We fit low-voltage distribution boards and need a three-pole fuse switch disconnector for size 1 NH fuses.
It will protect, switch and isolate one outgoing feeder per unit, worked by trained staff.

1. Duty: 690 V AC, 50 Hz, 250 A, switched under load. With fuses fitted it must survive a 50 kA prospective fault.
2. Fuse links are ours, to IEC 60269-2. Blades: 6 x 20 mm, 135 ±2.5 mm overall. Clips: 77 to 83 mm apart inside. Body: up to 75 long, 52 wide and 53 mm high, 15 mm of it below the blades. Grip lugs: 62 mm apart inside, 68 ±2.5 mm outside; necks 6 mm wide; heads up to 25 x 11 mm, starting 40 mm above the blade's lower edge. Drawing one fuse may take 350 N. Each gives off up to 32 W.
3. Cable lugs are M10, tightened to 20 Nm, with terminals 175 mm apart lengthwise.
4. It fixes to a vertical metal plate by the NH1 pattern, 25 mm lengthwise by 30 mm across.
5. Shut, it may be 300 mm long, 205 mm wide and 125 mm deep.
6. One hand must work it, with no more than 300 N.
7. Open, the break must be visible and the unit must stay open unaided. Fuses must be changeable without tools, away from live parts.
8. From the front: IP20 shut, with cable lugs sleeved, and IP10 open. Impulse voltage is 6 kV. Live parts need 8 mm clearance and 14 mm creepage to other poles, the plate and a test finger.
9. Indoor use, in air up to 40 °C.
10. We need 20,000 a year at a works cost of 40 euros or less, without fuses.
11. The maker is a plastics moulder with a press shop. Moulds may have two side slides at most. There is no brazing or welding, and assembly is by hand.

**Design reasoning**

**Letting the fuse do the switching**

The first choice is where the circuit breaks. A separate switch in series with each fuse is the familiar answer, but the brief leaves it little room. The terminals are 175 mm apart and a fuse can be 137.5 mm long, so under 19 mm remains from blade tip to terminal centre at each end, and the cable lug fills that. The switch would have to go under the fuses. From body underside to lug top a fuse needs 15 + 40 + 11 = 66 mm, which leaves 59 mm of the 125 mm depth for floor, switch, drive and cover. It would also add contacts to every pole, against a 40 euro aim. So the fuses become the moving contacts: they hang in a cover, and their blades enter fixed jaws.

The cover could pull straight out or swing. I expect each jaw leaf to press with about 155 N, still to be tested. At a friction of 0.3, one jaw holds its blade with 2 x 155 x 0.3 = 93 N. A straight pull frees six jaws at once: 558 N, far over the 300 N limit. A hinged cover is a lever. With the pivot at the lower end, the jaws lie 31 and 139 mm from it and the grip bar 226 mm, so opening takes 3 x 93 x (31 + 139) / 226 = 210 N. Using the full 300 mm of length would bring that down to about 180 N, which isn't needed.

Hinged at the bottom, the cover falls open by its own weight and rests on a stop at 95 degrees. Both ends of every fuse are then out: the upper blades by some 170 mm, the lower ones by about 13 mm.

**A pivot the fuse can swing past**

Measured from the mounting plate, the deepest fuse body has its underside at 28.5 mm. The pivot is at 56 mm. The body's upper bottom corner is 120.8 mm along and 27.5 mm below it, a radius of 123.9 mm, so it swings out 3.1 mm on the way up. The hood that shields the upper jaws stands 1 mm beyond that arc. A pivot at the base's rim, 69 mm up, would be easier to mould, but the corner would then swing out 6.6 mm, through the hood and into the jaw. Even so, I need the jaws 83 mm apart, the most the standard allows.

Across the unit, 52 mm bodies at a 57 mm pitch leave 5 mm. That takes a 2.2 mm partition on the base side and a 2.7 mm barrier hanging from the cover, side by side. Neighbouring jaws, with their springs, stay about 15 mm apart. The width comes to 191 mm, and a wider pitch would only add plastic.

**Keeping 250 A in a warm jaw**

Jaw and terminal strap are one stamping of 2.5 mm copper, silver plated. This leaves the cable terminal as the only bolted joint, needs no brazing and serves the cost aim. The same piece fits all six places. The strap is 30 mm wide: 75 mm², or 3.3 A/mm². The tightest section is where the leaves are notched for their springs: 2 x 14.5 x 2.5 = 72.5 mm², or 3.45 A/mm². In 2 mm copper that would be 4.3 A/mm², so I stay with 2.5.

Copper relaxes when hot. Two open rings of 2.5 mm spring steel therefore back each jaw. The leaves stand 5 mm apart at rest, so a 6 mm blade always spreads them, and their sliding wipes the silver.

Three fuses give off up to 96 W. The base has five 50 x 4 mm vents in each side wall for it.

**Breaking the arc away from the hand**

On opening, the upper blades move 4.5 times as fast as the lower ones, so the arc belongs there. Above each upper jaw stands a moulded chute with five notched steel plates, 1.2 mm thick and 1.8 mm apart. The blade passes out through the notches. Gas leaves by four slots in the wall behind, toward the upper end, while a scooped wall in the cover shields the hand.

With the cover open, hoods cover the jaws. Their blade slots are 8 mm wide, opening to 11.5 mm at the top. The hoods can't be part of the base, because the contacts must go in from above. They are two separate shrouds, snapped in and held by two clips, and can be prised off for wiring.

**Holding three fuses, and letting them go**

Each fuse's two lugs slide toward the hinge into slotted steel plates. A sprung pawl drops behind the upper lug, and pressing its button frees the fuse. The pawl's nose has three steps, because the lugs vary by 2.5 mm. A clear window over each fuse also keeps the pawl in its cradle.

The cover's forks hook over 8 mm pivots with slanted flats. At 70 degrees from shut, a push of about 4 mm back and 4 mm up takes the cover off, fuses and all, so they can be changed at a bench.

**Moulding, stamping, fitting**

At 20,000 a year, moulds and progressive dies pay. Base, shrouds, chutes, cover and catches are flame-retardant PA6 with 30 % glass. The clips are unfilled PA6, which bends further, and the windows are polycarbonate. Base and cover each use the two slides allowed, one a side. The pivots' undersides are formed through shafts in the base's floor, so they need no third. Contacts, lug plates and arc plates are stamped.

I buy M10 x 20 bolts, nuts and conical washers, and thread-forming screws in two sizes, 4 x 16 and 3 x 10.

Assembly runs upward from the base: nuts into their pockets; contacts with their rings, screwed down; washers and bolts; shrouds; clips; chutes filled with plates. The cover gets its springs, catches, windows and lug plates on the bench and is hooked on last.

**Against the brief**

The model that follows doesn't yet have the two changes asked for below: to the pivot's place and the heel. It can't be released before both are in.

1. Duty: current density is 3.45 A/mm² at worst. Breaking capacity and the 50 kA fault are to be tested.
2. Fuses: nominal ones fit, but at the edge of tolerance the need is missed. The jaws, 83 mm apart, stand right on the standard's limit, with nothing left for tolerance; to be measured on first parts. With lugs at the edge of tolerance a fuse has up to 1.5 mm of play, and a 75 mm body may then touch the hood's chamfered edge. A lower pivot, with less swing, must free room for both. It must also move outward with the base's lower end, or the heel would come nearer the lower blades; how far each way has to be worked out, but no more than 15 mm outward, as that adds to the hand force. The lug plates may bend at 350 N a fuse; the stress beside their slots must be worked out before release, and the plates made thicker if they would yield. This also needs a pull test.
3. Terminals: M10 at 175 mm, met. Each nut trap and two screws share the 20 Nm; to be tested.
4. Fixing pattern: 25 mm lengthwise by 30 mm across, met.
5. Size shut: 265 x 191 x 110 mm of the 300 x 205 x 125 mm allowed, met, also at the 280 mm length that the pivot's move may need.
6. Hand force: about 210 N to open and an estimated 250 N to close. With the pivot 15 mm further out these become 3 x 93 x (46 + 154) / 241 = 232 N and 250 x 232 / 210 = 276 N; to be tested.
7. Visible break: met, with the upper blades some 170 mm out and the lower ones about 13 mm. Staying open: met on a vertical plate, where the cover's weight holds it at 95 degrees. Fuse change: met, by a button instead of tools, and away from live parts with the cover unhooked.
8. IP10 open: met from the front, as a 50 mm ball can't enter blade slots at most 11.5 mm wide. IP20 shut: to be tested. Clearance is missed at one place: at the cover's heel a test finger stops an estimated 3.7 to 4.8 mm from a lower blade, not 8. The impulse test must include it. The heel must move outward with the pivot until it holds the finger at least 8 - 3.7 = 4.3 mm further off; a longer lip would strike the lower shroud as the cover is unhooked. Clearance elsewhere, against 8 mm, and creepage, against 14 mm, are to be worked out from the model and measured on first parts.
9. Temperature in 40 °C air: to be tested.
10. Cost: not costed; material, moulding, pressing, bought parts and assembly must be added up against the 40 euros before release. Fuses as moving contacts and a one-piece contact used six times serve it.
11. Maker's limits: met, with no more than two side slides a mould, no brazing or welding, and assembly by hand.

The weakest place is the open stop. A 300 N shove there acts at 226 mm against a stop 29 mm from the pivot, so the forks share about 2.3 kN. Forks 6.9 mm thick would fit a base 184 mm wide, but I estimate 126 MPa in them against some 110 MPa allowed, and a broken fork would drop the cover and its fuses. The forks are therefore 10.4 mm thick, and the arms are half as thick again too: 126 / 1.5 = 84 MPa, or 84 x 241 / 226 = 90 MPa with the pivot 15 mm further out. That costs 7 mm of width. Each pivot now spans 11.1 mm between its cheek and the side wall, and half the load bends it by 1170 x 11.1 / 8 = 1620 Nmm, which is 45 MPa on its section modulus of 36 mm³. The stop must be tested.

design.py (build123d, millimetres) builds the pieces and their assembly, and ends with product, the parts list, where each made piece names the folder of its shop programs. Its other words: bodies: what moves as one, the first standing still; joins: how the copies of a body hold; joints: a tree, each at 0 in the pose drawn; holds_by: the pair that keeps a setting, or hand, or load; stops: copies that meet at the end of a range; followers: pushed along until they touch; springs: their two ends; order: each copy with the way it comes from, and how far; show: about six seconds of the product at work; stands: false if it is held, hung or bolted down; mounted: what a wall, door or bench holds; limbs: a latch, tab or flap that bends as part of its piece; yearly: how many are made in a year; spec: the ratings, loads, sizes and flows of such a product; turn: leaves its place by turning; tools: tool points with their payload. Part 1 of 2:

FILE: design.py
from functools import cache
from math import cos, radians, sin, sqrt, tan

from build123d import *


# x = 0 is midway between the jaws. The cover and its pieces are drawn shut. Pairs are (from, to).
DRAFT, SHUT_OFF, PLAY = 0.5, 3.5, 0.2
CUT, KEEP = Mode.SUBTRACT, Mode.INTERSECT
PITCH = 57
POLES = (-PITCH, 0, PITCH)

# Base
WIDTH, RIM, UPPER_END, LOWER_END, WALL = 191, 69, 107, 114, 2.5
INSIDE = 92.7
GROOVES, GROOVE_HIGH, GROOVE_DEEP, VENT_LONG = range(15, 61, 9), 4, 0.6, 50
WALL_RIBS, SWITCH_RIBS, RIB = (46.5, 99), (59, 67), 2
PARTITION_Y, PARTITION, PARTITION_TOP, BAY_WALL_TOP = 27.4, 2.2, 81, 62
PIVOT_X, PIVOT_Z, PIVOT_D, PIVOT_FLATS, PIVOT_TILT = -85, 56, 8, 5.7, 45
CHEEK, CHEEK_Y, CHEEK_THICK, CHEEK_TOP = (-95, -75), 79.8, 3.6, 63.5
GUIDE, GUIDE_Z, GUIDE_Y, REBATE, KEY = (-61, -43), 49, 93.6, (17, 36), 8
FIXING_X, FIXING_Y, FIXING_D, FIXING_PAD = 25, 30, 10.5, 4.2  # NH1 base fixing pattern
SNAP_X, SNAP_WIDE, SNAP_Z, SNAP_ROOT, BARB = (86, -106), 7, 17, 35, 0.8
JAW_RIBS, SCREW_BOSS, SCREW_PILOT = (46, 61), 9, 3.4
DETENT, DETENT_Y, DETENT_WIDE, DETENT_Z, DETENT_PEAK = (-74.5, -47.5), 85.4, 5.4, (2, 5), (-72.6, 5.9)

# Contacts, of half-hard copper: NH1 base of IEC 60269-2, clips 80 +-3 apart for 6 x 20 blades, M10 terminals 175 apart
JAW, JAW_GAP, TERMINAL_X, TERMINAL_HOLE = (41.5, 67), 5, 87.5, 10.5
COPPER, STRAP, STRAP_Z, STRAP_END, BEND_R = 2.5, 30, 19, 101, 3
SHIN, LAND, TIP, SLOPE, TOE_IN, FLARE = 2.6, 8.5, 4.5, 45, 2, 20
TAB_X, TAB, SCREW_X, SCREW_Y, SCREW_HEAD = 70, 41, 76, 14.5, 7.3
SCREW_HOLE, SCREW_SINK, NUT_FLATS, NUT_HIGH, WASHER = 4.5, 7.8, 16, 8.4, 2.5
WIRE, WIRE_CHAMFER, RING_R, RING_TIP, RING_X = 2.5, 0.4, 8, 7, (45, 63)
SEAT_D, SEAT_HOLE, NOTCH_WIDE, NOTCH_DEEP, CORNER = 3, 2, 8, 5.5, 1.5
MID_R = BEND_R + COPPER / 2
TOE = LAND * sin(radians(TOE_IN))
THIGH = (STRAP / 2 + MID_R - (JAW_GAP + COPPER) / 2 - TOE - 2 * MID_R * (1 - cos(radians(SLOPE)))) / sin(radians(SLOPE))
LEAF = ((90, SHIN), (SLOPE, THIGH), (TOE_IN - SLOPE, LAND), (-TOE_IN - FLARE, TIP))  # each bend and the flat after it
SEAT_Z = STRAP_Z + COPPER + BEND_R + SHIN + MID_R * (2 * sin(radians(SLOPE)) - sin(radians(TOE_IN))) + THIGH * cos(radians(SLOPE)) + LAND / 2
NOTCH_AT = THIGH - (2 * RING_R - LAND / 2 - MID_R * sin(radians(SLOPE))) / cos(radians(SLOPE))
RING_GAP = JAW_GAP + TOE + 2 * COPPER - (SEAT_D - WIRE) - 2 * WIRE_CHAMFER

# Shrouds: the largest NH1 body of IEC 60269-2 (75 x 52 x 53, 15 under the blade) swings past the upper hood with 1 to spare
SKIN, SEAM, SHROUD_Z, FLOOR, SHROUD_Y = 1.8, 0.4, 13, 15, 92
HOOD_X, HOOD_Y, HOOD_TOP, HOOD_R, HOOD_FACE = 39.6, 81, 66, 5, 1.2
STEP_X, STEP_Z, DECK, SWITCH_BAY = 50, 65, 71, (54, 73)
LEDGE, LEDGE_THICK, RAMP = (74, 99), 1.2, (99, 105)
UPPER_PARTITION, LOWER_PARTITION = 59, 67
FIN_SLOT_Y, UPPER_SLOT, LOWER_SLOT = 33, 103, 75.5
BLADE_SLOT, BLADE_SLOT_Z, BLADE_SLOT_END, MOUTH, MOUTH_Z, LEAD_IN = 8, 40, 79, 11.5, 62, 1.4
HOOD_VENT_Y, HOOD_VENT_Z, SLIT = 16, 32, 3
BLANK_SLITS, BLANK_TOP, BLANK_THICK = (-18, -6, 6, 18), 47, 1
CLIP_X, CLIP_LONG, CLIP_WIDE, CLIP_Y, CLIP_CATCH = 21.5, 12, 26, 10, 6

# Arc chutes
CHUTE, CHUTE_WIDE, CHUTE_TOP, CHUTE_SLOT_END = (51, 81), 34, 90, 68.5
BAND_X, BAND, GUSSET_END = 71.5, 1.4, 94
ARC_LEVELS, ARC_THICK, ARC_WIDE, ARC_NOTCH = range(73, 86, 3), 1.2, 30, (69.5, 75)
EXHAUSTS, EXHAUST_WIDE = (-10.5, -3.5, 3.5, 10.5), 4.5

# Cover
OPEN, LIFT_OFF = 95, 70
COVER_END, NOSE, NOSE_Z = 151, (130, 135), 73
CROWN_X, CROWN_Z, CROWN_R, CROWN = 18, 108, 230, (-38, 96)
EDGE_Z, SLOPE_Z, BOW, BOW_X, TOP = 96, 94.5, 11, 80, 112
GRIP, GRIP_WIDE, CROSS_X, BAR_Z = (88, 132), 94, 119, 93
BAR_ROWS, BAR_CELLS = ((134.5, 140), (142, 148.3)), 4
BOSSES, BOSS_Z, BOSS_D, BOSS_BORE = [(129, y) for y in (-72, 72)], 72, 9.5, 5
LOCK_WALL_Y, LOCK_SLOT, SIDE_RIB_X = 59, (123.5, 126), (-17, 35, 63)
FIN_Y, FIN, FIN_X, FIN_FOOT, FIN_Z, FIN_R = 29.6, 2.7, (-62, 102), (-57, 99.5), 17, 9
FIN_RIBS, FIN_RIB_Z = (-48, 75), 33
RECESS_X, SILL = -42.7, 3.5
HAUNCH = ((-42, 94.5), (-42, 83.5), (-39, 88), (-35, 90.6), (-17, 92.1), (-17, 94.5))
LIP, LIP_WIDE = 2.5, 24
ARM_Y, ARM_THICK, ARM_WEB, ARM_FLANGE, STUD = 82, 9.6, 6.6, 4.5, (36, -1)
FORK_R, FORK_GROOVE = 11.3, (7.7, 9.3)
ARM_OUTER = ((43.5, 16), (44.5, -6), (36, -33), (DETENT_PEAK[0] - PIVOT_X, DETENT_PEAK[1] - PIVOT_Z))  # from the pivot
ARM_INNER = ((20, -11.8), (23.7, -4.5), (25, 4), (24.5, 16))
ARM_RIB, CROOK = ((24, -10), (17, -28), (0, -40)), (14.5, -14)  # a web fills the crook to carry the open stop
ARM_RETURN = ((11, -51.8), (4, -52.8), (-4, -52.8), (-13, -43), (-13, 1), (-8, 7), (11, -1), (10, -11.8))

# Fuse holders: NH1 grip lugs of IEC 60269-2, 62 apart inside, 68 +-2.5 outside, necks 6 wide, heads up to 25 x 11.
LUG_X, LUG_SLOT, LUG_SLOT_END = (-32, 33), 6.4, -4
PLATE, PLATE_WIDE, PLATE_THICK, POST_Z, POST_Y, POST_D = (-10.5, 8), 44, 1.5, 83.5, 16, 6.4
PLATE_HOLE, PLATE_SINK, POST_STEP_Z, POST_WALL = 3.4, 5.5, 90, 2.2
POSTS = [(x, pole + y) for x in LUG_X for pole in POLES for y in (-POST_Y, POST_Y)]
POST_PILOT, POST_CORE_D, POST_CORE_Z = 2.4, 3.8, 95.5
PANE, PANE_WIDE, PANE_THICK, SIGHT, TOP_SIGHT, TOP_SIGHT_Y = (-50, 74), 41, 2, (-18, 19), (47, 67), 13.5
LEG_X, LEG_WIDE, LEG_HIGH, LEG_Z, END_LEG_Z = 12, 9, 30, 86, (90, 93)
LEG_SECTION = ((-0.3, LEG_HIGH), (-2, LEG_HIGH), (-1.2, -2.5), (-0.2, -2.5), (1.1, -0.7), (1.1, -PLAY), (PLAY, -PLAY))
LEGS = [Pos(PANE[0], 0, END_LEG_Z[0]) * Rot(0, 0, 180), Pos(PANE[1], 0, END_LEG_Z[1]),
        *[Pos(LEG_X, way * PANE_WIDE / 2, LEG_Z) * Rot(0, 0, way * 90) for way in (-1, 1)]]
CATCH_X, CATCH_Z, CATCH_THICK, CATCH_PIN, CATCH_SPAN, CATCH_TILT = 54, 97, 4, 3, 9, 20
CATCH_STEPS = ((21.7, (3, 14)), (20.4, (14, 20)), (19.1, (20, 26)))  # radius, and degrees under the pivot
WELL, WELL_Z, BUTTON, BUTTON_TOP, GUARD_Y = (49, 69), 93, (60, 65), 109, 9
SPRING_X, SPRING_D, SPRING_WIRE, SPRING_FITTED, SPRING_FREE, PIP_D = 64, 4, 0.4, 8, 10.5, 2.6


def both(y, about=(0,)):
    return [middle + side * y for middle in about for side in (-1, 1)]


def span(middle, length):
    return middle - length / 2, middle + length / 2


def lean(height, angle=DRAFT):
    return height * tan(radians(angle))


def rise(sketch, z, mode=Mode.ADD, draft=DRAFT, plane=Plane.XY):
    """Extrudes a sketch from height z[0] over the plane to z[1], narrowing on the way."""
    solid = extrude(sketch, abs(z[1] - z[0]), dir=(0, 0, 1), taper=draft, mode=Mode.PRIVATE)
    return add(plane * Pos(0, 0, z[0]) * (solid if z[1] > z[0] else solid.mirror(Plane.XY)), mode=mode)


def pad(x, ys, wide, z, mode=Mode.ADD, draft=DRAFT):
    """A drafted rectangular pad or pocket at each of ys."""
    with BuildSketch() as plan, Locations([(sum(x) / 2, y) for y in ys]):
        Rectangle(abs(x[1] - x[0]), wide)
    return rise(plan.sketch, z, mode, draft)


def boss(places, d, z, mode=Mode.ADD):
    """A drafted round boss or hole at each of places."""
    with BuildSketch() as plan, Locations(places):
        Circle(d / 2)
    return rise(plan.sketch, z, mode)


def across(points, ys, wide, mode=Mode.ADD):
    """An outline in x and z, extruded across the poles at each of ys."""
    with BuildSketch(*[Plane.XZ.offset(-y) for y in ys]) as side:
        Polygon(*points, align=None)
    return extrude(side.sketch, wide / 2, both=True, mode=mode)


def along(points, xs, long, mode=Mode.ADD):
    """An outline in y and z and its mirror image, extruded lengthwise at each of xs."""
    with BuildSketch(*[Plane.YZ.offset(x) for x in xs]) as end:
        Polygon(*points, align=None)
        mirror(about=Plane.YZ)
    return extrude(end.sketch, long / 2, both=True, mode=mode)


def tapered(x, wide, z, angle=SHUT_OFF):
    """A trapezoid that is wide across at z[0] and grows toward z[1]."""
    far = wide / 2 + lean(abs(z[1] - z[0]), angle)
    return [(x - wide / 2, z[0]), (x + wide / 2, z[0]), (x + far, z[1]), (x - far, z[1])]


def base_shaft(x, wide, top, y, angle=SHUT_OFF):
    """A pair of shafts up through the floor, under the pivots or under the shrouds' catches."""
    with BuildPart() as shaft:
        along([(y[0], top), (y[1], top), (y[1] + lean(top + 1), -1), (y[0] - lean(top + 1, angle), -1)], [x], 40)
        across(tapered(x, wide, (top, -1)), [0], WIDTH, KEEP)
    return shaft.part


def base_underside():
    """The hollows that open to the mounting plate"""
    with BuildPart() as hollows:
        add(base_shaft(PIVOT_X, PIVOT_D + 1, PIVOT_Z, (CHEEK_Y + 1, INSIDE + PLAY), DRAFT))
        for x in SNAP_X:
            add(base_shaft(x, SNAP_WIDE + 1, SNAP_Z, (INSIDE - 3, INSIDE + BARB - PLAY)))
        pad((PIVOT_X, DETENT[1]), both(DETENT_Y), DETENT_WIDE + 2, (0, DETENT_Z[0]), draft=0)
        for x in both(CLIP_X):
            pad(span(x, CLIP_LONG + 1.5), [0], 2 * CLIP_Y + 3, (0, CLIP_CATCH))
    return hollows.part


def base_room():
    with BuildPart() as room:
        pad((-LOWER_END - 5, UPPER_END + 5), [0], 2 * INSIDE, (RIM, WALL))
    return room.part


def make_base():
    with BuildPart() as base:
        across(tapered((UPPER_END - LOWER_END) / 2, UPPER_END + LOWER_END - 2 * lean(RIM), (RIM, 0), DRAFT), [0], WIDTH)
        add(base_room(), mode=CUT)
        # Ribbed sides, with five vents between the ribs
        with Locations([(0, y, z) for y in both(WIDTH / 2) for z in GROOVES]):
            Box(3 * LOWER_END, 2 * GROOVE_DEEP, GROOVE_HIGH + 1, mode=CUT)
        with BuildSketch(Plane.XZ), Locations([(0, z) for z in GROOVES[1:]]):
            SlotOverall(VENT_LONG, GROOVE_HIGH)
        extrude(amount=WIDTH, both=True, mode=CUT)
        # Ribs that locate the upper shroud, recesses for the cover's studs and rebates in the rim
        for xs, deep in ((WALL_RIBS, 4), (SWITCH_RIBS, 5.5)):
            for x in xs:
                pad(span(x, 3.2), both(INSIDE + 0.5 - deep / 2), deep, (1, RIM))
        for x, z in ((GUIDE, GUIDE_Z), (REBATE, RIM - 3)):
            pad(x, both(GUIDE_Y - 1), 2.3, (RIM, z), CUT)
        pad(span(0, KEY), both(INSIDE - 1), 4, (1, FLOOR + 1))  # keys that set both shrouds lengthwise
        # Thick pads for the fixing bolts, ribs that tie them to the sills under the shrouds, and walls between the poles
        pad(both(FIXING_X), both((PARTITION_Y + INSIDE) / 2), INSIDE - PARTITION_Y, (1, FIXING_PAD))
        pad(both(HOOD_X + 1), both(PARTITION_Y) + both(PITCH), RIB, (1, SHROUD_Z))
        pad(span(0, RIB), [0], 2 * INSIDE, (1, SHROUD_Z))
        for way, end in ((1, UPPER_END), (-1, LOWER_END)):
            for x in (HOOD_X + 1, end - 1.5):
                pad(span(way * x, RIB), [0], 2 * INSIDE + 2, (1, SHROUD_Z))
            pad((way * (HOOD_X + 1), way * (end - 1.5)), both(PARTITION_Y), RIB, (1, SHROUD_Z))
            pad((way * JAW[0], way * (end - 2.2)), both(PARTITION_Y), PARTITION, (1, BAY_WALL_TOP))
            # Contact seats: a grid of ribs, a nut trap, and two screw bosses that share the bolt's torque with it
            for x in (*JAW_RIBS, TERMINAL_X - (NUT_FLATS + WALL) / 2, TERMINAL_X):
                pad(span(way * x, RIB), POLES, 2 * SCREW_Y, (1, STRAP_Z))
            pad((way * (JAW_RIBS[0] - RIB), way * STRAP_END), both(SCREW_Y, POLES), RIB, (1, STRAP_Z))
            terminals, screws = [(way * TERMINAL_X, y) for y in POLES], [(way * SCREW_X, y) for y in both(SCREW_Y, POLES)]
            with BuildSketch(mode=Mode.PRIVATE) as trap, Locations(terminals):
                RegularPolygon(NUT_FLATS / 2 + WALL, 6, major_radius=False, rotation=30)
            rise(trap.sketch, (1, STRAP_Z))
            with BuildSketch(mode=Mode.PRIVATE) as pocket, Locations(terminals):
                RegularPolygon(NUT_FLATS / 2 + PLAY, 6, major_radius=False, rotation=30)
            rise(pocket.sketch, (STRAP_Z, STRAP_Z - NUT_HIGH - PLAY), CUT)
            boss(terminals, NUT_FLATS - 1, (STRAP_Z, WALL), CUT)
            boss(screws, SCREW_BOSS, (1, STRAP_Z))
            boss(screws, SCREW_PILOT, (STRAP_Z, WALL + 1), CUT)
            pad(span(way * CLIP_X, CLIP_LONG + 5.5), [0], 2 * CLIP_Y + 7, (1, SHROUD_Z))
            pad(span(way * CLIP_X, CLIP_LONG + 3 * PLAY), [0], 2 * (CLIP_Y + PLAY), (SHROUD_Z, CLIP_CATCH), CUT)
        pad(CHEEK, both(CHEEK_Y), CHEEK_THICK, (1, CHEEK_TOP))
        add(base_underside(), mode=CUT)
        with Locations([(0, y) for y in both(PITCH)]), GridLocations(FIXING_X, FIXING_Y, 2, 2):
            Cylinder(FIXING_D / 2, 3 * FIXING_PAD, mode=CUT)
        # Two tongues in the floor spring up behind a tooth on each arm's elbow and keep the cover shut
        (tip, root), (low, high) = DETENT, DETENT_Z
        pad((PIVOT_X, root), both(DETENT_Y), DETENT_WIDE + 2, (low, WALL), CUT, 0)
        across([(tip, low), (root + 4, low), (root + 1, high), (DETENT_PEAK[0] + 5, high), DETENT_PEAK, (tip, low + 1.5)], both(DETENT_Y), DETENT_WIDE)
        # Pivots, each between the side wall and a cheek: round where the switching loads bear, with slanted flats that let the forks off
        with BuildSketch(*[Plane.XZ.offset(y) for y in both(ARM_Y + 4.75)]), Locations((PIVOT_X, PIVOT_Z)):
            Circle(PIVOT_D / 2)
            Rectangle(PIVOT_D + 1, PIVOT_FLATS, rotation=-PIVOT_TILT, mode=KEEP)
        extrude(amount=6.75, both=True)
    return base.part


def make_contact():
    """Lyre jaw and terminal strap in one stamping. The leaves toe in, and bear on the blade's middle with about 155 N, rings included."""
    with BuildPart() as contact:
        with BuildLine(mode=Mode.PRIVATE) as line:
            flat = Line((0, STRAP_Z + COPPER / 2), (STRAP / 2, STRAP_Z + COPPER / 2))
            for angle, length in LEAF:
                chord = (flat % 1).rotate(Axis.Z, angle / 2) * 2 * MID_R * sin(radians(abs(angle) / 2))
                bend = TangentArc(flat @ 1, flat @ 1 + chord, tangent=flat % 1)
                flat = Line(bend @ 1, bend @ 1 + (bend % 1) * length)
        leaf = Plane.YZ.offset(sum(JAW) / 2) * line.wire()
        with BuildSketch(Plane.XZ), Locations((sum(JAW) / 2, STRAP_Z + COPPER / 2)):
            Rectangle(JAW[1] - JAW[0], COPPER)
        sweep(path=leaf)
        fillet(contact.edges().filter_by(lambda e: abs(e.length - COPPER) < 0.01).group_by(Axis.Z)[-1], CORNER)
        # Each spring passes through a notch, and its ends sit in coned seats
        thigh = leaf.edges().sort_by(SortBy.LENGTH)[-1]
        with BuildSketch(Plane(thigh @ (NOTCH_AT / THIGH), x_dir=(1, 0, 0), z_dir=Vector(1, 0, 0).cross(thigh % 0.5))), GridLocations(JAW[1] - JAW[0], 0, 2, 1):
            RectangleRounded(2 * NOTCH_DEEP, NOTCH_WIDE, CORNER)
        extrude(amount=COPPER, both=True, mode=CUT)
        with Locations([Plane((x, (JAW_GAP + TOE) / 2 + COPPER, SEAT_Z), z_dir=(0, 1, lean(1, TOE_IN))) for x in RING_X]):
            CounterSinkHole(SEAT_HOLE / 2, SEAT_D / 2, COPPER + 1, 90)
        mirror(about=Plane.XZ)
        with BuildSketch(Plane.XY.offset(STRAP_Z)):
            with Locations((JAW[0], 0)):
                Rectangle(STRAP_END - JAW[0], STRAP, align=(Align.MIN, Align.CENTER))
            with Locations((TAB_X, 0)):
                RectangleRounded(STRAP_END - TAB_X, TAB, CORNER, align=(Align.MIN, Align.CENTER))
        extrude(amount=COPPER)
        with Locations((TERMINAL_X, 0, STRAP_Z + COPPER)):
            Hole(TERMINAL_HOLE / 2)
        # The wide tab keeps 75 mm2 beside its holes; the screws' heads lie under the face that the cable lug bears on
        with Locations([(SCREW_X, y, STRAP_Z + COPPER) for y in both(SCREW_Y)]):
            CounterSinkHole(SCREW_HOLE / 2, SCREW_SINK / 2, COPPER + 1, 90)
    return contact.part


def make_jaw_spring():
    """An open ring of wire that squeezes both leaves of a jaw."""
    y, low = RING_GAP / 2 + RING_TIP, -2 * RING_R
    with BuildPart() as ring:
        with BuildLine(Plane.YZ):
            Line((RING_GAP / 2, 0), (y, 0))
            ThreePointArc((y, 0), (y + RING_R, -RING_R), (y, low))
            Line((y, low), (-y, low))
            ThreePointArc((-y, low), (-y - RING_R, -RING_R), (-y, 0))
            Line((-y, 0), (-RING_GAP / 2, 0))
        with BuildSketch(Plane.XZ.offset(-RING_GAP / 2)):
            Circle(WIRE / 2)
        sweep()
        chamfer(ring.faces().filter_by(GeomType.PLANE).edges(), WIRE_CHAMFER)
    return ring.part


def upper_form(inset):
    """The upper shroud's hood; with an inset, the room under it."""
    front, end, wide = HOOD_X + min(inset, HOOD_FACE), UPPER_END - inset, 2 * (SHROUD_Y - inset)
    with BuildPart() as form:
        pad((front, end), [0], wide, (SHROUD_Z, DECK - inset))
        pad((0, STEP_X + inset), [0], WIDTH, (DECK, STEP_Z - inset), CUT)
        for x in WALL_RIBS:
            pad(span(x, 4.4 + 2 * inset), both(SHROUD_Y), 7 + 2 * inset, (DECK, SHROUD_Z), CUT)
        pad((SWITCH_BAY[0] - inset, SWITCH_BAY[1] + inset), both(SHROUD_Y), 10 + 2 * inset, (DECK, SHROUD_Z), CUT)
    return form.part


def lower_form(inset):
    """The lower shroud's hood; with an inset, the room under it."""
    front, end, top = HOOD_X + min(inset, HOOD_FACE), LOWER_END - inset, HOOD_TOP - inset
    with BuildPart() as form:
        pad((front, end), [0], 2 * (SHROUD_Y - inset), (SHROUD_Z, RIM - inset))
        pad((0, LEDGE[1] + inset if inset else LEDGE[0]), both(HOOD_Y - inset + 9.5), 20, (RIM, SHROUD_Z), CUT)
        across([(0, top), (RAMP[0], top), (RAMP[1], RIM - inset), (0, RIM + 5)], [0], 2 * (HOOD_Y - 4 + inset), CUT)
        pad((0, LEDGE[0] - SKIN + inset), [0], WIDTH, (RIM, top), CUT)
        fillet(form.edges().filter_by(Axis.Y).filter_by_position(Axis.Z, top - 1, top + 1).sort_by(Axis.X)[0], HOOD_R - inset)
    return form.part


def pivot_room():
    """Room for the forks under the lower shroud's ledges"""
    top = RIM - LEDGE_THICK
    flare = lean(top - SHROUD_Z, SHUT_OFF)
    with BuildPart() as room:
        along([(HOOD_Y - 2.2, top), (SHROUD_Y + 1, top), (SHROUD_Y + 1 + flare, SHROUD_Z), (HOOD_Y - 8, SHROUD_Z)], [LEDGE[0]], 80)
        across([(LEDGE[0] - 0.5, top), (LEDGE[1] - 0.5, top), (LEDGE[1], SHROUD_Z), (LEDGE[0] - 0.5 - flare, SHROUD_Z)], [0], 2 * WIDTH, KEEP)
    return room.part


def shroud_slits(end, snap_x):
    """Slits round the snap tongues and the cable entries' strips, which are thinned to break off at a step"""
    with BuildPart() as slits:
        for y in (pole + slit for pole in POLES for slit in BLANK_SLITS if pole + slit > 0):
            along(tapered(y, SLIT, (BLANK_TOP, SHROUD_Z), DRAFT), [end], 8)
        pad((end - 2 * SKIN, end - BLANK_THICK), POLES, 2 * BLANK_SLITS[-1], (SHROUD_Z, BLANK_TOP))
        for x in both(SNAP_WIDE / 2 + 0.9, [snap_x]):
            across(tapered(x, 1.2, (SNAP_ROOT, SHROUD_Z), DRAFT), both(SHROUD_Y), 6)
    return slits.part


def shroud(form, end, partition_end, slot_end, deck, snap_x):
    """What both shrouds share: hood, half the floor, half of each partition and the snaps."""
    with BuildPart() as part:
        add(form(0))
        # The cover's barriers sink into slots beside the partitions
        pad((HOOD_X - 2, slot_end), both((PARTITION_Y + FIN_SLOT_Y) / 2), FIN_SLOT_Y - PARTITION_Y, (DECK + 1, FLOOR), CUT)
        with BuildPart():
            pad((SEAM, slot_end + 1), both(PARTITION_Y), PARTITION, (FLOOR, PARTITION_TOP))
            across([(partition_end, deck), (partition_end - 0.2, PARTITION_TOP - 2), (partition_end - 2, PARTITION_TOP), (end, PARTITION_TOP), (end, deck)], [0], WIDTH, CUT)
        pad((SEAM, HOOD_X + 1), [0], 2 * SHROUD_Y, (SHROUD_Z, FLOOR), draft=0)
        pad(span(0, KEY), both(INSIDE - 1), 5, (FLOOR, SHROUD_Z), CUT)
        add(form(SKIN), mode=CUT)
        add(shroud_slits(end, snap_x), mode=CUT)
        # The barbs' backs slope at 30 degrees, so that the shroud can be prised off for wiring
        tip = SHROUD_Y + PLAY + BARB
        along([(SHROUD_Y - 1, SHROUD_Z), (SHROUD_Y, SHROUD_Z), (tip, SNAP_Z - 1.2), (tip, SNAP_Z - 0.5), (tip - 2, SNAP_Z - 0.5 + lean(2, 30))], [snap_x], SNAP_WIDE)
        # The clip's hole, with slits for a screwdriver to lift it
        pad(span(CLIP_X, CLIP_LONG + 2 * PLAY), [0], 2 * (CLIP_Y + 1), (FLOOR, SHROUD_Z), CUT)
        for x in both(CLIP_LONG / 2 + PLAY - 0.75, [CLIP_X]):
            pad(span(x, 1.5), [0], CLIP_WIDE + 11, (FLOOR, SHROUD_Z), CUT)
    return part.part


def upper_openings():
    """Mouths for the blades, a lead-in for the fuses, holes for the chutes' hooks, and seats for a terminal cover in the deck's edge."""
    with BuildPart() as openings:
        pad((HOOD_X - 2, ARC_NOTCH[0] + 1), POLES, MOUTH, (DECK + 1, MOUTH_Z))
        pad((HOOD_X - 2, STEP_X), POLES, BLADE_SLOT, (MOUTH_Z, BLADE_SLOT_Z))
        edge = HOOD_X + lean(STEP_Z - SHROUD_Z)
        for ys, wide in (([0], 2 * PARTITION_Y - PARTITION), (both(FIN_SLOT_Y + PITCH / 2 + 1), PITCH + 4)):
            across([(edge - 1, STEP_Z - 2 * LEAD_IN), (edge + 1, STEP_Z), (edge - 1, STEP_Z)], ys, wide)
        pad((BAND_X - PLAY, CHUTE[1] + PLAY), both(CHUTE_WIDE / 2 + 1.2, POLES), 2.8, (DECK, DECK - SKIN - 0.5))
        pad((UPPER_END - 4.5, UPPER_END + 1), both(PITCH), 2.5, (DECK + 1, DECK - SKIN - 0.5))
        pad(span(UPPER_END - 3.5, SKIN), both(PITCH + 4), SKIN, (DECK + 1, DECK - SKIN - 0.5))
    return openings.part


def make_upper_shroud():
    back = CHUTE[1] + PLAY
    with BuildPart() as upper:
        # Behind each arc chute stands a wall with two rounded gussets
        pad((back, GUSSET_END + 1), POLES, CHUTE_WIDE + 1, (DECK, CHUTE_TOP))
        pad((back + RIB, UPPER_END), POLES, CHUTE_WIDE - 2.6, (CHUTE_TOP, DECK), CUT)
        with BuildSketch(Plane.XZ):
            with BuildLine():
                ThreePointArc((back + 1, CHUTE_TOP), (GUSSET_END - 3.5, DECK + 11.5), (GUSSET_END, DECK))
                Polyline((GUSSET_END, DECK), (UPPER_END, DECK), (UPPER_END, CHUTE_TOP), (back + 1, CHUTE_TOP))
            make_face()
        extrude(amount=WIDTH, both=True, mode=CUT)
        # Arc gas leaves through slots in that wall, along the deck and behind the wall that shields the hand
        pad((CHUTE[1], GUSSET_END), POLES, CHUTE_WIDE - 2.6, (CHUTE_TOP, CHUTE_TOP - SKIN - PLAY), CUT)
        pad((CHUTE[1], GUSSET_END), [pole + y for pole in POLES for y in EXHAUSTS], EXHAUST_WIDE, (CHUTE_TOP, DECK), CUT)
        add(shroud(upper_form, UPPER_END, UPPER_PARTITION, UPPER_SLOT, DECK, SNAP_X[0]))
        add(upper_openings(), mode=CUT)
        pad(span(WALL_RIBS[1], SKIN), [PITCH], 13, (DECK, DECK + 6))  # a plain tab behind the far chute
    return upper.part


def lower_openings():
    """Chamfered slots for the blades that end in a ramp, vents beside them, and a slot in each ledge."""
    with BuildPart() as openings:
        pad((HOOD_X - 2, LOWER_SLOT), POLES, BLADE_SLOT, (RIM, BLADE_SLOT_Z))
        across([(LOWER_SLOT - 1, HOOD_TOP - LEAD_IN), (BLADE_SLOT_END, HOOD_TOP), (LOWER_SLOT - 1, HOOD_TOP)], POLES, BLADE_SLOT - PLAY)
        pad((HOOD_X - 12, LOWER_SLOT - 0.5), POLES, MOUTH + 3.5, (HOOD_TOP + 1, HOOD_TOP - 1), draft=60)
        pad((HOOD_X - 2, HOOD_X + 2.8), both(HOOD_VENT_Y, POLES), SLIT + 0.6, (RIM, HOOD_VENT_Z))
        pad((LEDGE[1] - 4, LEDGE[1] - 1), both(HOOD_Y + 2.5), 6, (RIM + 1, RIM - SKIN - 0.5))
    return openings.part


def make_lower_shroud():
    with BuildPart() as lower:
        add(shroud(lower_form, LOWER_END, LOWER_PARTITION, LOWER_SLOT, HOOD_TOP, -SNAP_X[1]))
        add(pivot_room(), mode=CUT)
        add(lower_openings(), mode=CUT)
    return lower.part


def make_clip():
    """Latches a shroud's floor to the base."""
    tip, low, inner = CLIP_Y + BARB, CLIP_CATCH - 3, CLIP_Y - 1.2
    with BuildPart() as clip:
        with BuildSketch() as end:
            Polygon((0, FLOOR), (inner, FLOOR), (inner, low), (CLIP_Y - 0.3, low), (tip, CLIP_CATCH - 1), (tip, CLIP_CATCH - lean(BARB, 30)), (CLIP_Y, CLIP_CATCH),
                    (CLIP_Y, FLOOR), (CLIP_WIDE / 2, FLOOR), (CLIP_WIDE / 2, FLOOR + 1.5), (0, FLOOR + 1.5), align=None)
            mirror(about=Plane.YZ)
        for x in both(CLIP_LONG / 2):
            rise(end.sketch, (0, x), plane=Plane.YZ)
    return clip.part


def chute_room():
    """The room in an arc chute, with a groove each side for each plate"""
    with BuildPart() as room:
        with BuildSketch() as end, Locations((0, CHUTE_TOP - SKIN)):
            Rectangle(ARC_WIDE - 2, CHUTE_TOP - DECK + 6, align=(Align.CENTER, Align.MAX))
        with BuildSketch() as grooves, Locations([(0, z + ARC_THICK / 2) for z in ARC_LEVELS]):
            Rectangle(ARC_WIDE + 0.7, ARC_THICK + 0.55)
        for sketch in (end.sketch, grooves.sketch):
            rise(sketch, (CHUTE[1], CHUTE[0] + SKIN), plane=Plane.YZ)
    return room.part


def make_arc_chute():
    half, under = CHUTE_WIDE / 2, DECK - SKIN - PLAY
    with BuildPart() as chute:
        with BuildSketch() as end, Locations((0, DECK)):
            Rectangle(CHUTE_WIDE + 2 * PLAY, CHUTE_TOP - DECK, align=(Align.CENTER, Align.MIN))
        rise(end.sketch, CHUTE[::-1], plane=Plane.YZ)
        # A band on each side runs on as a hook under the deck
        with BuildSketch() as hook:
            Polygon((half - 1, CHUTE_TOP), (half - 1, DECK), (half, DECK), (half, under), (half - BARB, under), (half - BARB, under - 0.6),
                    (half + 0.4, under - 3), (half + BAND, under - 3), (half + BAND, CHUTE_TOP), align=None)
        rise(hook.sketch, (CHUTE[1], BAND_X), plane=Plane.YZ)
        mirror(about=Plane.XZ)
        add(chute_room(), mode=CUT)
        # The roof runs on over the exhaust slots, and its own slot is chamfered to lead the blade in
        with BuildSketch() as eave, Locations((0, CHUTE_TOP - SKIN / 2)):
            Rectangle(CHUTE_WIDE - 3, SKIN)
        rise(eave.sketch, (CHUTE[1], CHUTE[1] + PLAY + RIB), plane=Plane.YZ)
        with BuildSketch() as funnel:
            Polygon(*tapered(0, BLADE_SLOT, (CHUTE_TOP - LEAD_IN - PLAY, CHUTE_TOP + 1), 45), align=None)
        rise(funnel.sketch, (CHUTE[0] - 1, CHUTE_SLOT_END), CUT, plane=Plane.YZ)
        with BuildSketch(Plane.XY.offset(DECK)):
            Polygon(*[(x, y) for y, x in tapered(0, BLADE_SLOT, (CHUTE_SLOT_END, CHUTE[0] - 1), DRAFT)], align=None)
        extrude(amount=CHUTE_TOP - DECK, both=True, mode=CUT)
    return chute.part


def arc_plate_outline():
    """Corners (x, y, radius) of a splitter plate, whose notch draws the arc in."""
    x = CHUTE[0] + SKIN
    half = [(ARC_NOTCH[0], BLADE_SLOT / 2, 2), (x, BLADE_SLOT / 2, 1), (x, ARC_WIDE / 2, 1), (CHUTE[1], ARC_WIDE / 2, 1)]
    return [(ARC_NOTCH[1], 0, 1), *[(x, -y, r) for x, y, r in half], *half[::-1]]


def lug_plate_outline():
    """Corners (x, y, radius) of a lug plate, whose flared slot takes the neck of an NH1 grip lug."""
    half = [(LUG_SLOT_END, LUG_SLOT / 2, 0.8), (PLATE[1] - 5, LUG_SLOT / 2, 3), (PLATE[1], LUG_SLOT / 2 + 3.5, 3),
            (PLATE[1], PLATE_WIDE / 2 - 2, 2), (PLATE[0], PLATE_WIDE / 2, 2)]
    return [*half, *[(x, -y, r) for x, y, r in half[::-1]]]


def blank(corners):
    with BuildSketch(mode=Mode.PRIVATE) as flat:
        Polygon(*[corner[:2] for corner in corners], align=None)
        for x, y, r in corners:
            fillet(flat.vertices().sort_by_distance((x, y, 0))[0], r)
    return flat.sketch


def make_arc_plate():
    with BuildPart() as plate:
        extrude(blank(arc_plate_outline()), ARC_THICK, dir=(0, 0, 1))
    return plate.part


def make_lug_plate():
    with BuildPart() as plate:
        extrude(blank(lug_plate_outline()), PLATE_THICK, dir=(0, 0, 1))
        with Locations([(0, y, PLATE_THICK) for y in both(POST_Y)]):
            CounterSinkHole(PLATE_HOLE / 2, PLATE_SINK / 2, counter_sink_angle=90)
    return plate.part


def crown(x, lift=0):
    return x, CROWN_Z - CROWN_R + sqrt((CROWN_R + lift) ** 2 - (x - CROWN_X) ** 2)


def heel(z):
    """The cover's lower end at height z: open, this face lies on the rim and on the lower shroud's end."""
    return PIVOT_X + (RIM - PIVOT_Z - (z - PIVOT_Z) * cos(radians(OPEN))) / sin(radians(OPEN))


@cache
def under_front(drop):
    """All that lies more than drop under the cover's front, which is arched over the fuses and bowed across the handle."""
    with BuildPart() as under:
        for x, edge, bow in ((BOW_X, EDGE_Z + 1.5, 0.5), (COVER_END + 1, EDGE_Z - 0.5, BOW)):
            with BuildSketch(Plane.YZ.offset(x)):
                with BuildLine():
                    y, z = WIDTH / 2 + 1, edge - drop
                    ThreePointArc((-y, z), (0, z + bow), (y, z))
                    Polyline((y, z), (y, 0), (-y, 0), (-y, z))
                make_face()
        loft(ruled=True)
        under_pane(-drop)
    return under.part


def cover_form(inset):
    """The cover's body; with an inset, the room in it."""
    with BuildPart() as form:
        pad((PIVOT_X, COVER_END - inset), [0], WIDTH - 2 * inset, (RIM, TOP))
        across([(PIVOT_X - 1, RIM), (heel(RIM) + inset, RIM), (heel(TOP) + inset, TOP), (PIVOT_X - 1, TOP)], [0], 2 * WIDTH, CUT)
        if inset:
            pad((PIVOT_X, RECESS_X + inset), both(ARM_Y + WALL - inset - lean(TOP - RIM) + 10), 20, (TOP, RIM), CUT)
        add(under_front(inset), mode=KEEP)
    return form.part


def side_recess():
    """The pocket in the side wall over each arm."""
    low, high = RIM + SILL, EDGE_Z - 2.5
    with BuildPart() as recess:
        with BuildSketch() as side:
            Polygon((heel(low) + WALL, low), (RECESS_X, low), (RECESS_X, high + 4.5), (heel(high) + WALL, high), align=None)
        for way in (-1, 1):
            rise(side.sketch, (way * (WIDTH / 2 + 3), way * (ARM_Y + WALL)), draft=1, plane=Plane.XZ)
    return recess.part


def grip_form(grown):
    """The scooped opening for the hand; grown, the walls round it."""
    end = (COVER_END - 1,) * 2 if grown else (GRIP[1] - lean(BAR_Z - RIM, SHUT_OFF), GRIP[1] + lean(TOP - BAR_Z, SHUT_OFF))
    with BuildPart() as form:
        with BuildSketch(Plane.XZ):
            with BuildLine():
                scoop = ThreePointArc((CROSS_X - grown, RIM), (CROSS_X - 9 - 0.8 * grown, RIM + 18 - 0.6 * grown), (GRIP[0], EDGE_Z + 3 - 1.1 * grown))
                Polyline(scoop @ 1, (GRIP[0] - 30, TOP), (end[1], TOP), (end[0], RIM), scoop @ 0)
            make_face()
        extrude(amount=WIDTH, both=True)
        pad((0, 2 * COVER_END), [0], GRIP_WIDE + 2.4 * grown, (TOP, RIM), KEEP)
    return form.part


def finger_room():
    """The open room behind the grip bar."""
    with BuildPart() as room:
        across(tapered(GRIP[1] + 15, 30, (BAR_Z, RIM)), [0], WIDTH)
        pad((0, 2 * COVER_END), [0], GRIP_WIDE + 1, (RIM, BAR_Z), KEEP)
    return room.part


def between_arms():
    with BuildPart() as room:
        pad((-2 * LOWER_END, 0), [0], 2 * (ARM_Y + lean(2 * RIM)), (-RIM, TOP))
    return room.part


def cover_arm():
    """A curved, flanged arm with a side stud, which turns back to a fork. The fork's strong jaw hooks over the pivot
    to draw the fuses, and lies under it at the open stop."""
    side = Plane((PIVOT_X, -ARM_Y + 0.1, PIVOT_Z), x_dir=(1, 0, 0), z_dir=(0, -1, 0))
    with BuildSketch(mode=Mode.PRIVATE) as outline:
        with BuildLine():
            ThreePointArc(*ARM_OUTER[1:])
            Polyline(ARM_OUTER[-1], *ARM_RETURN)
            ThreePointArc(ARM_RETURN[-1], CROOK, ARM_INNER[0])
            ThreePointArc(*ARM_INNER[:3])
            Polyline(*ARM_INNER[2:], *ARM_OUTER[:2])
        make_face()
    with BuildPart() as arm:
        with BuildSketch(side):
            add(outline.sketch)
        extrude(amount=ARM_THICK, taper=1)
        with BuildSketch(side.offset(ARM_THICK)):
            add(outline.sketch)
            offset(amount=-ARM_FLANGE, kind=Kind.INTERSECTION)
            SlotArc(Edge.make_three_point_arc(*ARM_RIB), WALL, mode=CUT)
        extrude(amount=ARM_WEB - ARM_THICK, mode=CUT)
        with BuildSketch() as stud, Locations(STUD):
            SlotOverall(10, 4.5, rotation=90)
        rise(stud.sketch, (0, GUIDE_Y - ARM_Y - PLAY), draft=1, plane=side)
        with BuildSketch() as fork:
            Circle(FORK_R)
        rise(fork.sketch, (0, INSIDE - ARM_Y - 0.3), draft=1, plane=side)
        with BuildSketch() as coring:
            Circle(FORK_GROOVE[1])
            Circle(FORK_GROOVE[0], mode=CUT)
        rise(coring.sketch, (INSIDE - ARM_Y, ARM_WEB), CUT, draft=0, plane=side)
        with BuildSketch() as eye:
            Circle(PIVOT_D / 2 + PLAY)
            Rectangle(FORK_R + 2, PIVOT_FLATS + 2 * PLAY, align=(Align.MIN, Align.CENTER), rotation=180 - LIFT_OFF - PIVOT_TILT)
            Polygon((0, 0), (0, -1), (FORK_R, -FORK_R), (2 * FORK_R, 0), align=None, rotation=180 - LIFT_OFF)
        rise(eye.sketch, (INSIDE - ARM_Y, 0), CUT, plane=side)
        add(between_arms(), mode=CUT)
    return arm.part


def catch_well():
    """The well in which a fuse catch rocks, with cradles for its pins"""
    with BuildPart() as well:
        pad((WELL[0] - 2, WELL[1]), POLES, CATCH_THICK + 1, (TOP, WELL_Z))
        pad(span(CATCH_X, CATCH_PIN + 0.6), POLES, CATCH_SPAN + 1, (TOP, CATCH_Z - CATCH_PIN / 2 - 0.1))
    return well.part


def cover_ribs():
    """All that hangs from the inside of the cover's front."""
    with BuildPart() as ribs:
        # Barriers between the poles, each with two tapering ribs
        with BuildSketch(Plane.XZ) as fin:
            Polygon((heel(TOP) + 1, TOP), (heel(RIM) + 1, RIM), (FIN_X[0], RIM), (FIN_FOOT[0], FIN_Z), (FIN_FOOT[1], FIN_Z),
                    (FIN_X[1], DECK + 0.5), (CROSS_X - 1, DECK + 0.5), (CROSS_X - 1, TOP), align=None)
            fillet(fin.vertices().group_by(Axis.Y)[0], FIN_R)
        extrude(amount=WIDTH, both=True)
        pad((PIVOT_X, COVER_END), both(FIN_Y), FIN, (TOP, FIN_Z - 1), KEEP)
        with BuildPart():
            for x in FIN_RIBS:
                pad(span(x, 2.6), both(FIN_Y + 2), 6, (TOP, FIN_RIB_Z))
            along([(FIN_Y, TOP), (FIN_Y, FIN_RIB_Z), (FIN_Y + 0.6, FIN_RIB_Z), (FIN_Y + 4.5, TOP)], [0], 2 * COVER_END, KEEP)
        # Handle: cross wall, walls round the grip, hollow bosses, and the wall of a pocket beside the grip
        add(grip_form(WALL))
        pad((CROSS_X - WALL - 0.4, CROSS_X + 0.2), both((WIDTH + GRIP_WIDE) / 4), (WIDTH - GRIP_WIDE) / 2 - 2, (TOP, RIM))
        pad((CROSS_X - 1, COVER_END - 1), [LOCK_WALL_Y], WALL, (TOP, RIM))
        boss(BOSSES, BOSS_D, (TOP, BOSS_Z))
        for x in SIDE_RIB_X:
            pad(span(x, WALL), both(INSIDE - 1), 5, (TOP, RIM))
        boss([(SIDE_RIB_X[-1], y) for y in both(INSIDE - 3.5)], 4.5, (TOP, RIM - 1))  # round plungers over the bays for signal switches
        # Haunches lead the arms' moment from the pockets into the side walls
        with BuildSketch(mode=Mode.PRIVATE) as haunch:
            Polygon(*HAUNCH, align=None)
        mirror(rise(haunch.sketch, (TOP, RIM)), about=Plane.XZ)
        # Posts for the lug plates: a screw boss braced by two walls, with a pip that sets the plate
        boss(POSTS, POST_D + 0.4, (TOP, POST_Z))
        for x in LUG_X:
            face = x + PLATE[1] + POST_WALL
            pad((x + PLATE[0] - POST_WALL, face), both(POST_Y - 1.5, POLES), POST_WALL, (TOP, POST_Z))
            pad((face - POST_WALL, face), both(POST_Y + 1.5, POLES), 7, (TOP, POST_Z))
            pad((face - POST_WALL, face), both(PITCH / 2), PITCH - 2 * POST_Y, (TOP, POST_STEP_Z))
            pad((face - POST_WALL, face), both(INSIDE - 7), 17, (TOP, POST_STEP_Z))
            pad((x + PLATE[0] - 1.8, x + PLATE[0] - PLAY), both(POST_Y - 1.5, POLES), 1.5, (POST_Z, POST_Z - PLATE_THICK))
        # Wells for the catches, and ribs that the windows hook under
        pad((WELL[0], WELL[1] + SKIN), POLES, CATCH_THICK + 5, (TOP, WELL_Z - SKIN))
        pad(span(CATCH_X, CATCH_PIN + 4.4), POLES, CATCH_SPAN + 5, (TOP, CATCH_Z - 3.6))
        pad(span(LEG_X, LEG_WIDE + 2), both(PANE_WIDE / 2 + PLAY + RIB / 2, POLES), RIB, (TOP, LEG_Z))
        for way, x, z in zip((-1, 1), PANE, END_LEG_Z):
            pad(span(x + way * (PLAY + RIB / 2), RIB), POLES, LEG_WIDE + 4, (TOP, z))
        add(under_front(1), mode=KEEP)
    return ribs.part


def make_cover():
    cell = (GRIP_WIDE + RIB) / BAR_CELLS
    with BuildPart() as cover:
        add(cover_form(0))
        add([cover_form(WALL), side_recess()], mode=CUT)
        # Openings under the windows; the way through them from a live lug to the front is 14 or more
        through = (TOP, BAR_Z)
        pad(SIGHT, POLES, PANE_WIDE - 7, through, CUT)
        pad((LUG_X[1] - 2, WELL[0] - 1), POLES, CATCH_THICK + 2, through, CUT)
        pad(TOP_SIGHT, both(TOP_SIGHT_Y, POLES), 9, through, CUT)
        pad(span(LEG_X, LEG_WIDE + 4), POLES, PANE_WIDE + 2.4, through, CUT)
        for way, x in zip((-1, 1), PANE):
            pad((x - way * 3.5, x + way * 1.2), POLES, LEG_WIDE + 2.4, through, CUT)
        add(cover_ribs())
        # Lips on the heel cover the ends of the lower blades' slots
        pad((heel(RIM) - LIP, heel(RIM) + WALL), POLES, LIP_WIDE, (RIM, HOOD_TOP + 0.7))
        add(catch_well(), mode=CUT)
        boss([(SPRING_X, y) for y in POLES], PIP_D, (WELL_Z, WELL_Z + 1.5))
        boss(POSTS, POST_PILOT, (POST_Z, POST_Z + 10), CUT)
        boss(POSTS, POST_CORE_D, (TOP, POST_CORE_Z), CUT)
        # Grip: opening, finger room, cored bar, raised nose and the slot into the pocket
        add(grip_form(0), mode=CUT)
        add(finger_room(), mode=CUT)
        with BuildPart(mode=CUT):
            for row in BAR_ROWS:
                pad(row, [(k + 0.5 - BAR_CELLS / 2) * cell for k in range(BAR_CELLS)], cell - RIB, (BAR_Z, TOP))
                pad(row, [0], GRIP_WIDE, (BAR_Z, BAR_Z + 3))
            boss(BOSSES, BOSS_BORE, (BOSS_Z, TOP))
            add(under_front(WALL), mode=KEEP)
        across([(NOSE[0], RIM), (COVER_END + 1, RIM), (COVER_END + 1, NOSE_Z), (NOSE[1], NOSE_Z)], [0], 2 * WIDTH, CUT)
        pad(LOCK_SLOT, [GRIP_WIDE / 2 + 1], 8, (RIM, BAR_Z - 2), CUT)
        arm = add(cover_arm())
        mirror(arm, about=Plane.XZ)
    return cover.part


def under_pane(lift, mode=Mode.ADD):
    """All that lies under the cover's arch and its slope to the heel, grown by lift."""
    with BuildSketch(Plane.XZ) as side:
        with BuildLine():
            arch = ThreePointArc(*[crown(x, lift) for x in (CROWN[0], CROWN_X, CROWN[1])])
            Polyline(arch @ 1, (CROWN[1], 0), (PIVOT_X, 0), (PIVOT_X, SLOPE_Z + lift), arch @ 0)
        make_face()
    return extrude(side.sketch, WIDTH / 2 + 2, both=True, mode=mode)


def window_leg(section=LEG_SECTION):
    """A snap leg; its origin is at the catch, and the barb points along x."""
    with BuildPart() as leg:
        across(section, [0], 2 * LEG_WIDE)
        with BuildSketch(Plane.YZ):
            Polygon(*tapered(0, LEG_WIDE - 0.5, (-3, LEG_HIGH)), align=None)
        extrude(amount=5, both=True, mode=KEEP)
    return leg.part


def make_window():
    with BuildPart() as window:
        pad((PANE[0] + 2 * PLAY, PANE[1] - 2 * PLAY), [0], PANE_WIDE + 3, (BAR_Z, TOP), draft=0)
        fillet(window.edges().filter_by(Axis.Z), 3)
        pad(span(LEG_X, LEG_WIDE + 5), both(PANE_WIDE / 2 + 1), 2.8, (BAR_Z, TOP), CUT, 0)
        under_pane(0, CUT)
        leg = window_leg()
        with Locations(LEGS):
            add(leg)
        # Two fingers keep the catch's pins in their cradles
        pad(span(CATCH_X, CATCH_PIN - PLAY), both(CATCH_SPAN / 2 - 1), RIB, (TOP, CATCH_Z + CATCH_PIN / 2 + 0.1))
        under_pane(PANE_THICK, KEEP)
        # Two guards keep a palm off the catch's button
        with BuildPart():
            pad((BUTTON[0] - 3, WELL[1]), both(GUARD_Y), 1.4, (CATCH_Z, BUTTON_TOP + 0.5))
            under_pane(PANE_THICK / 2, CUT)
        pad((BUTTON[0] - 0.5, WELL[1]), [0], CATCH_THICK + 1, (TOP, BAR_Z), CUT)
    return window.part


def make_catch():
    """A pawl, about its pivot, that a button lifts. The longest step of its nose that fits drops behind the fuse's upper lug"""
    floor, seat, toe = WELL_Z - CATCH_Z, WELL_Z + SPRING_FITTED - CATCH_Z, 5
    toe_z = (floor + toe * sin(radians(CATCH_TILT))) / cos(radians(CATCH_TILT))
    nose = [(-r * cos(radians(angle)), -r * sin(radians(angle))) for r, angles in CATCH_STEPS for angle in angles]
    top, (near, far) = BUTTON_TOP - CATCH_Z, (x - CATCH_X for x in BUTTON)
    with BuildPart() as catch:
        with BuildSketch(Plane.XZ) as side:
            Polygon(*nose, (-7, floor), (-3.5, floor), (toe, toe_z), (toe + 1, seat), (far + 1.3, seat), (far + 1.3, seat + 2),
                    (far, seat + 3), (far, top), (near, top), (near, seat + 3.3), (0, 3.5), align=None)
            fillet(side.vertices().group_by(Axis.Y)[-1], 1.5)
        extrude(amount=CATCH_THICK / 2, both=True)
        Cylinder(CATCH_PIN / 2, CATCH_SPAN, rotation=(90, 0, 0))
        with Locations((SPRING_X - CATCH_X, 0, seat)):
            Cylinder(PIP_D / 2, 3)
    return catch.part


def make_catch_spring():
    with BuildPart() as spring:
        with BuildSketch():
            Circle(SPRING_D / 2)
            Circle(SPRING_D / 2 - SPRING_WIRE, mode=CUT)
        extrude(amount=SPRING_FITTED)
    return spring.part


def make_terminal_nut():
    with BuildPart() as nut:
        with BuildSketch():
            RegularPolygon(NUT_FLATS / 2, 6, major_radius=False)
            Circle(5, mode=CUT)
        extrude(amount=NUT_HIGH)
    return nut.part


def make_terminal_bolt():
    with BuildPart() as bolt:
        with BuildSketch():
            RegularPolygon(NUT_FLATS / 2, 6, major_radius=False)
        extrude(amount=6.4)
        Cylinder(5, 20, align=(Align.CENTER, Align.CENTER, Align.MAX))
    return bolt.part


def make_conical_washer():
    """DIN 6796, drawn pressed flat as under a tightened bolt"""
    with BuildPart() as washer:
        with BuildSketch():
            Circle(11.5)
            Circle(TERMINAL_HOLE / 2, mode=CUT)
        extrude(amount=WASHER)
    return washer.part


def screw(d, length, head):
    """A countersunk screw for plastics, with a cross recess."""
    with BuildPart() as part:
        with BuildSketch(Plane.XZ):
            Polygon((0, -length), (d / 2 - 0.5, -length), (d / 2, 1 - length), (d / 2, (d - head) / 2), (head / 2, 0), (0, 0), align=None)
        revolve()
        with BuildSketch():
            Rectangle(3, 0.7)
            Rectangle(0.7, 3)
        extrude(amount=-1, mode=CUT)
    return part.part


def make_contact_screw():
    return screw(4, 16, SCREW_HEAD)


def make_plate_screw():
    return screw(3, 10, PLATE_SINK)

SWUNG = Pos(PIVOT_X, 0, PIVOT_Z) * Rot(0, -OPEN, 0) * Pos(-PIVOT_X, 0, -PIVOT_Z)
CONTACTS = [Pos(0, y, 0) * Rot(0, 0, turn) for turn in (0, 180) for y in POLES]
LUG_PLATES = [SWUNG * Pos(x, y, POST_Z) * Rot(180, 0, 0) for y in POLES for x in LUG_X]

if __name__ == "__main__":
    contact, jaw_spring, contact_screw = make_contact(), make_jaw_spring(), make_contact_screw()
    nut, washer, bolt = make_terminal_nut(), make_conical_washer(), make_terminal_bolt()
    clip, arc_chute, arc_plate = make_clip(), make_arc_chute(), make_arc_plate()
    lug_plate, plate_screw, window, catch, catch_spring = make_lug_plate(), make_plate_screw(), make_window(), make_catch(), make_catch_spring()
    assembly = Compound(children=[
        make_base(),  # Base-1
        *[place * contact for place in CONTACTS],  # Contact
        *[place * Pos(x, 0, SEAT_Z) * jaw_spring for place in CONTACTS for x in RING_X],  # Jaw spring
        *[place * Pos(SCREW_X, y, STRAP_Z + COPPER - (SCREW_SINK - SCREW_HEAD) / 2) * contact_screw for place in CONTACTS for y in both(SCREW_Y)],  # Contact screw
        *[place * Pos(TERMINAL_X, 0, STRAP_Z - NUT_HIGH) * Rot(0, 0, 30) * nut for place in CONTACTS],  # Terminal nut
        *[place * Pos(TERMINAL_X, 0, STRAP_Z + COPPER) * washer for place in CONTACTS],  # Conical washer
        *[place * Pos(TERMINAL_X, 0, STRAP_Z + COPPER + WASHER) * bolt for place in CONTACTS],  # Terminal bolt
        make_upper_shroud(),  # Upper shroud-1
        Rot(0, 0, 180) * make_lower_shroud(),  # Lower shroud-1
        *[Pos(x, 0, 0) * clip for x in both(CLIP_X)],  # Clip
        *[Pos(0, y, 0) * arc_chute for y in POLES],  # Arc chute
        *[Pos(0, y, z) * arc_plate for y in POLES for z in ARC_LEVELS],  # Arc plate
        SWUNG * make_cover(),  # Cover-1
        *[place * lug_plate for place in LUG_PLATES],  # Lug plate
        *[place * Pos(0, y, PLATE_THICK) * plate_screw for place in LUG_PLATES for y in both(POST_Y)],  # Plate screw
        *[SWUNG * Pos(0, y, 0) * window for y in POLES],  # Window
        *[SWUNG * Pos(CATCH_X, y, CATCH_Z) * catch for y in POLES],  # Catch
        *[SWUNG * Pos(SPRING_X, y, WELL_Z) * catch_spring for y in POLES],  # Catch spring
    ])


def on_cover(x, y, z):
    return list((SWUNG * Pos(x, y, z)).position)


def copies(name, count, first=1):
    return [f"{name}-{k}" for k in range(first, first + count)]


UP, PIVOT, ACROSS, UNHOOK = [0, 0, 1], [PIVOT_X, 0, PIVOT_Z], [0, 1, 0], PIVOT_D / 2 + PLAY
FRONT, BACK = (list(Vector(0, 0, way).rotate(Axis.Y, -OPEN)) for way in (1, -1))
NUMBERED, STACK = list(enumerate(POLES, 1)), len(ARC_LEVELS)
HOUSING = {"material": "PA6-GF30 V0", "finish": "#d9d5cc plastic"}

product = {
    "name": "Three-pole NH1 fuse switch disconnector",
    "yearly": 20000,
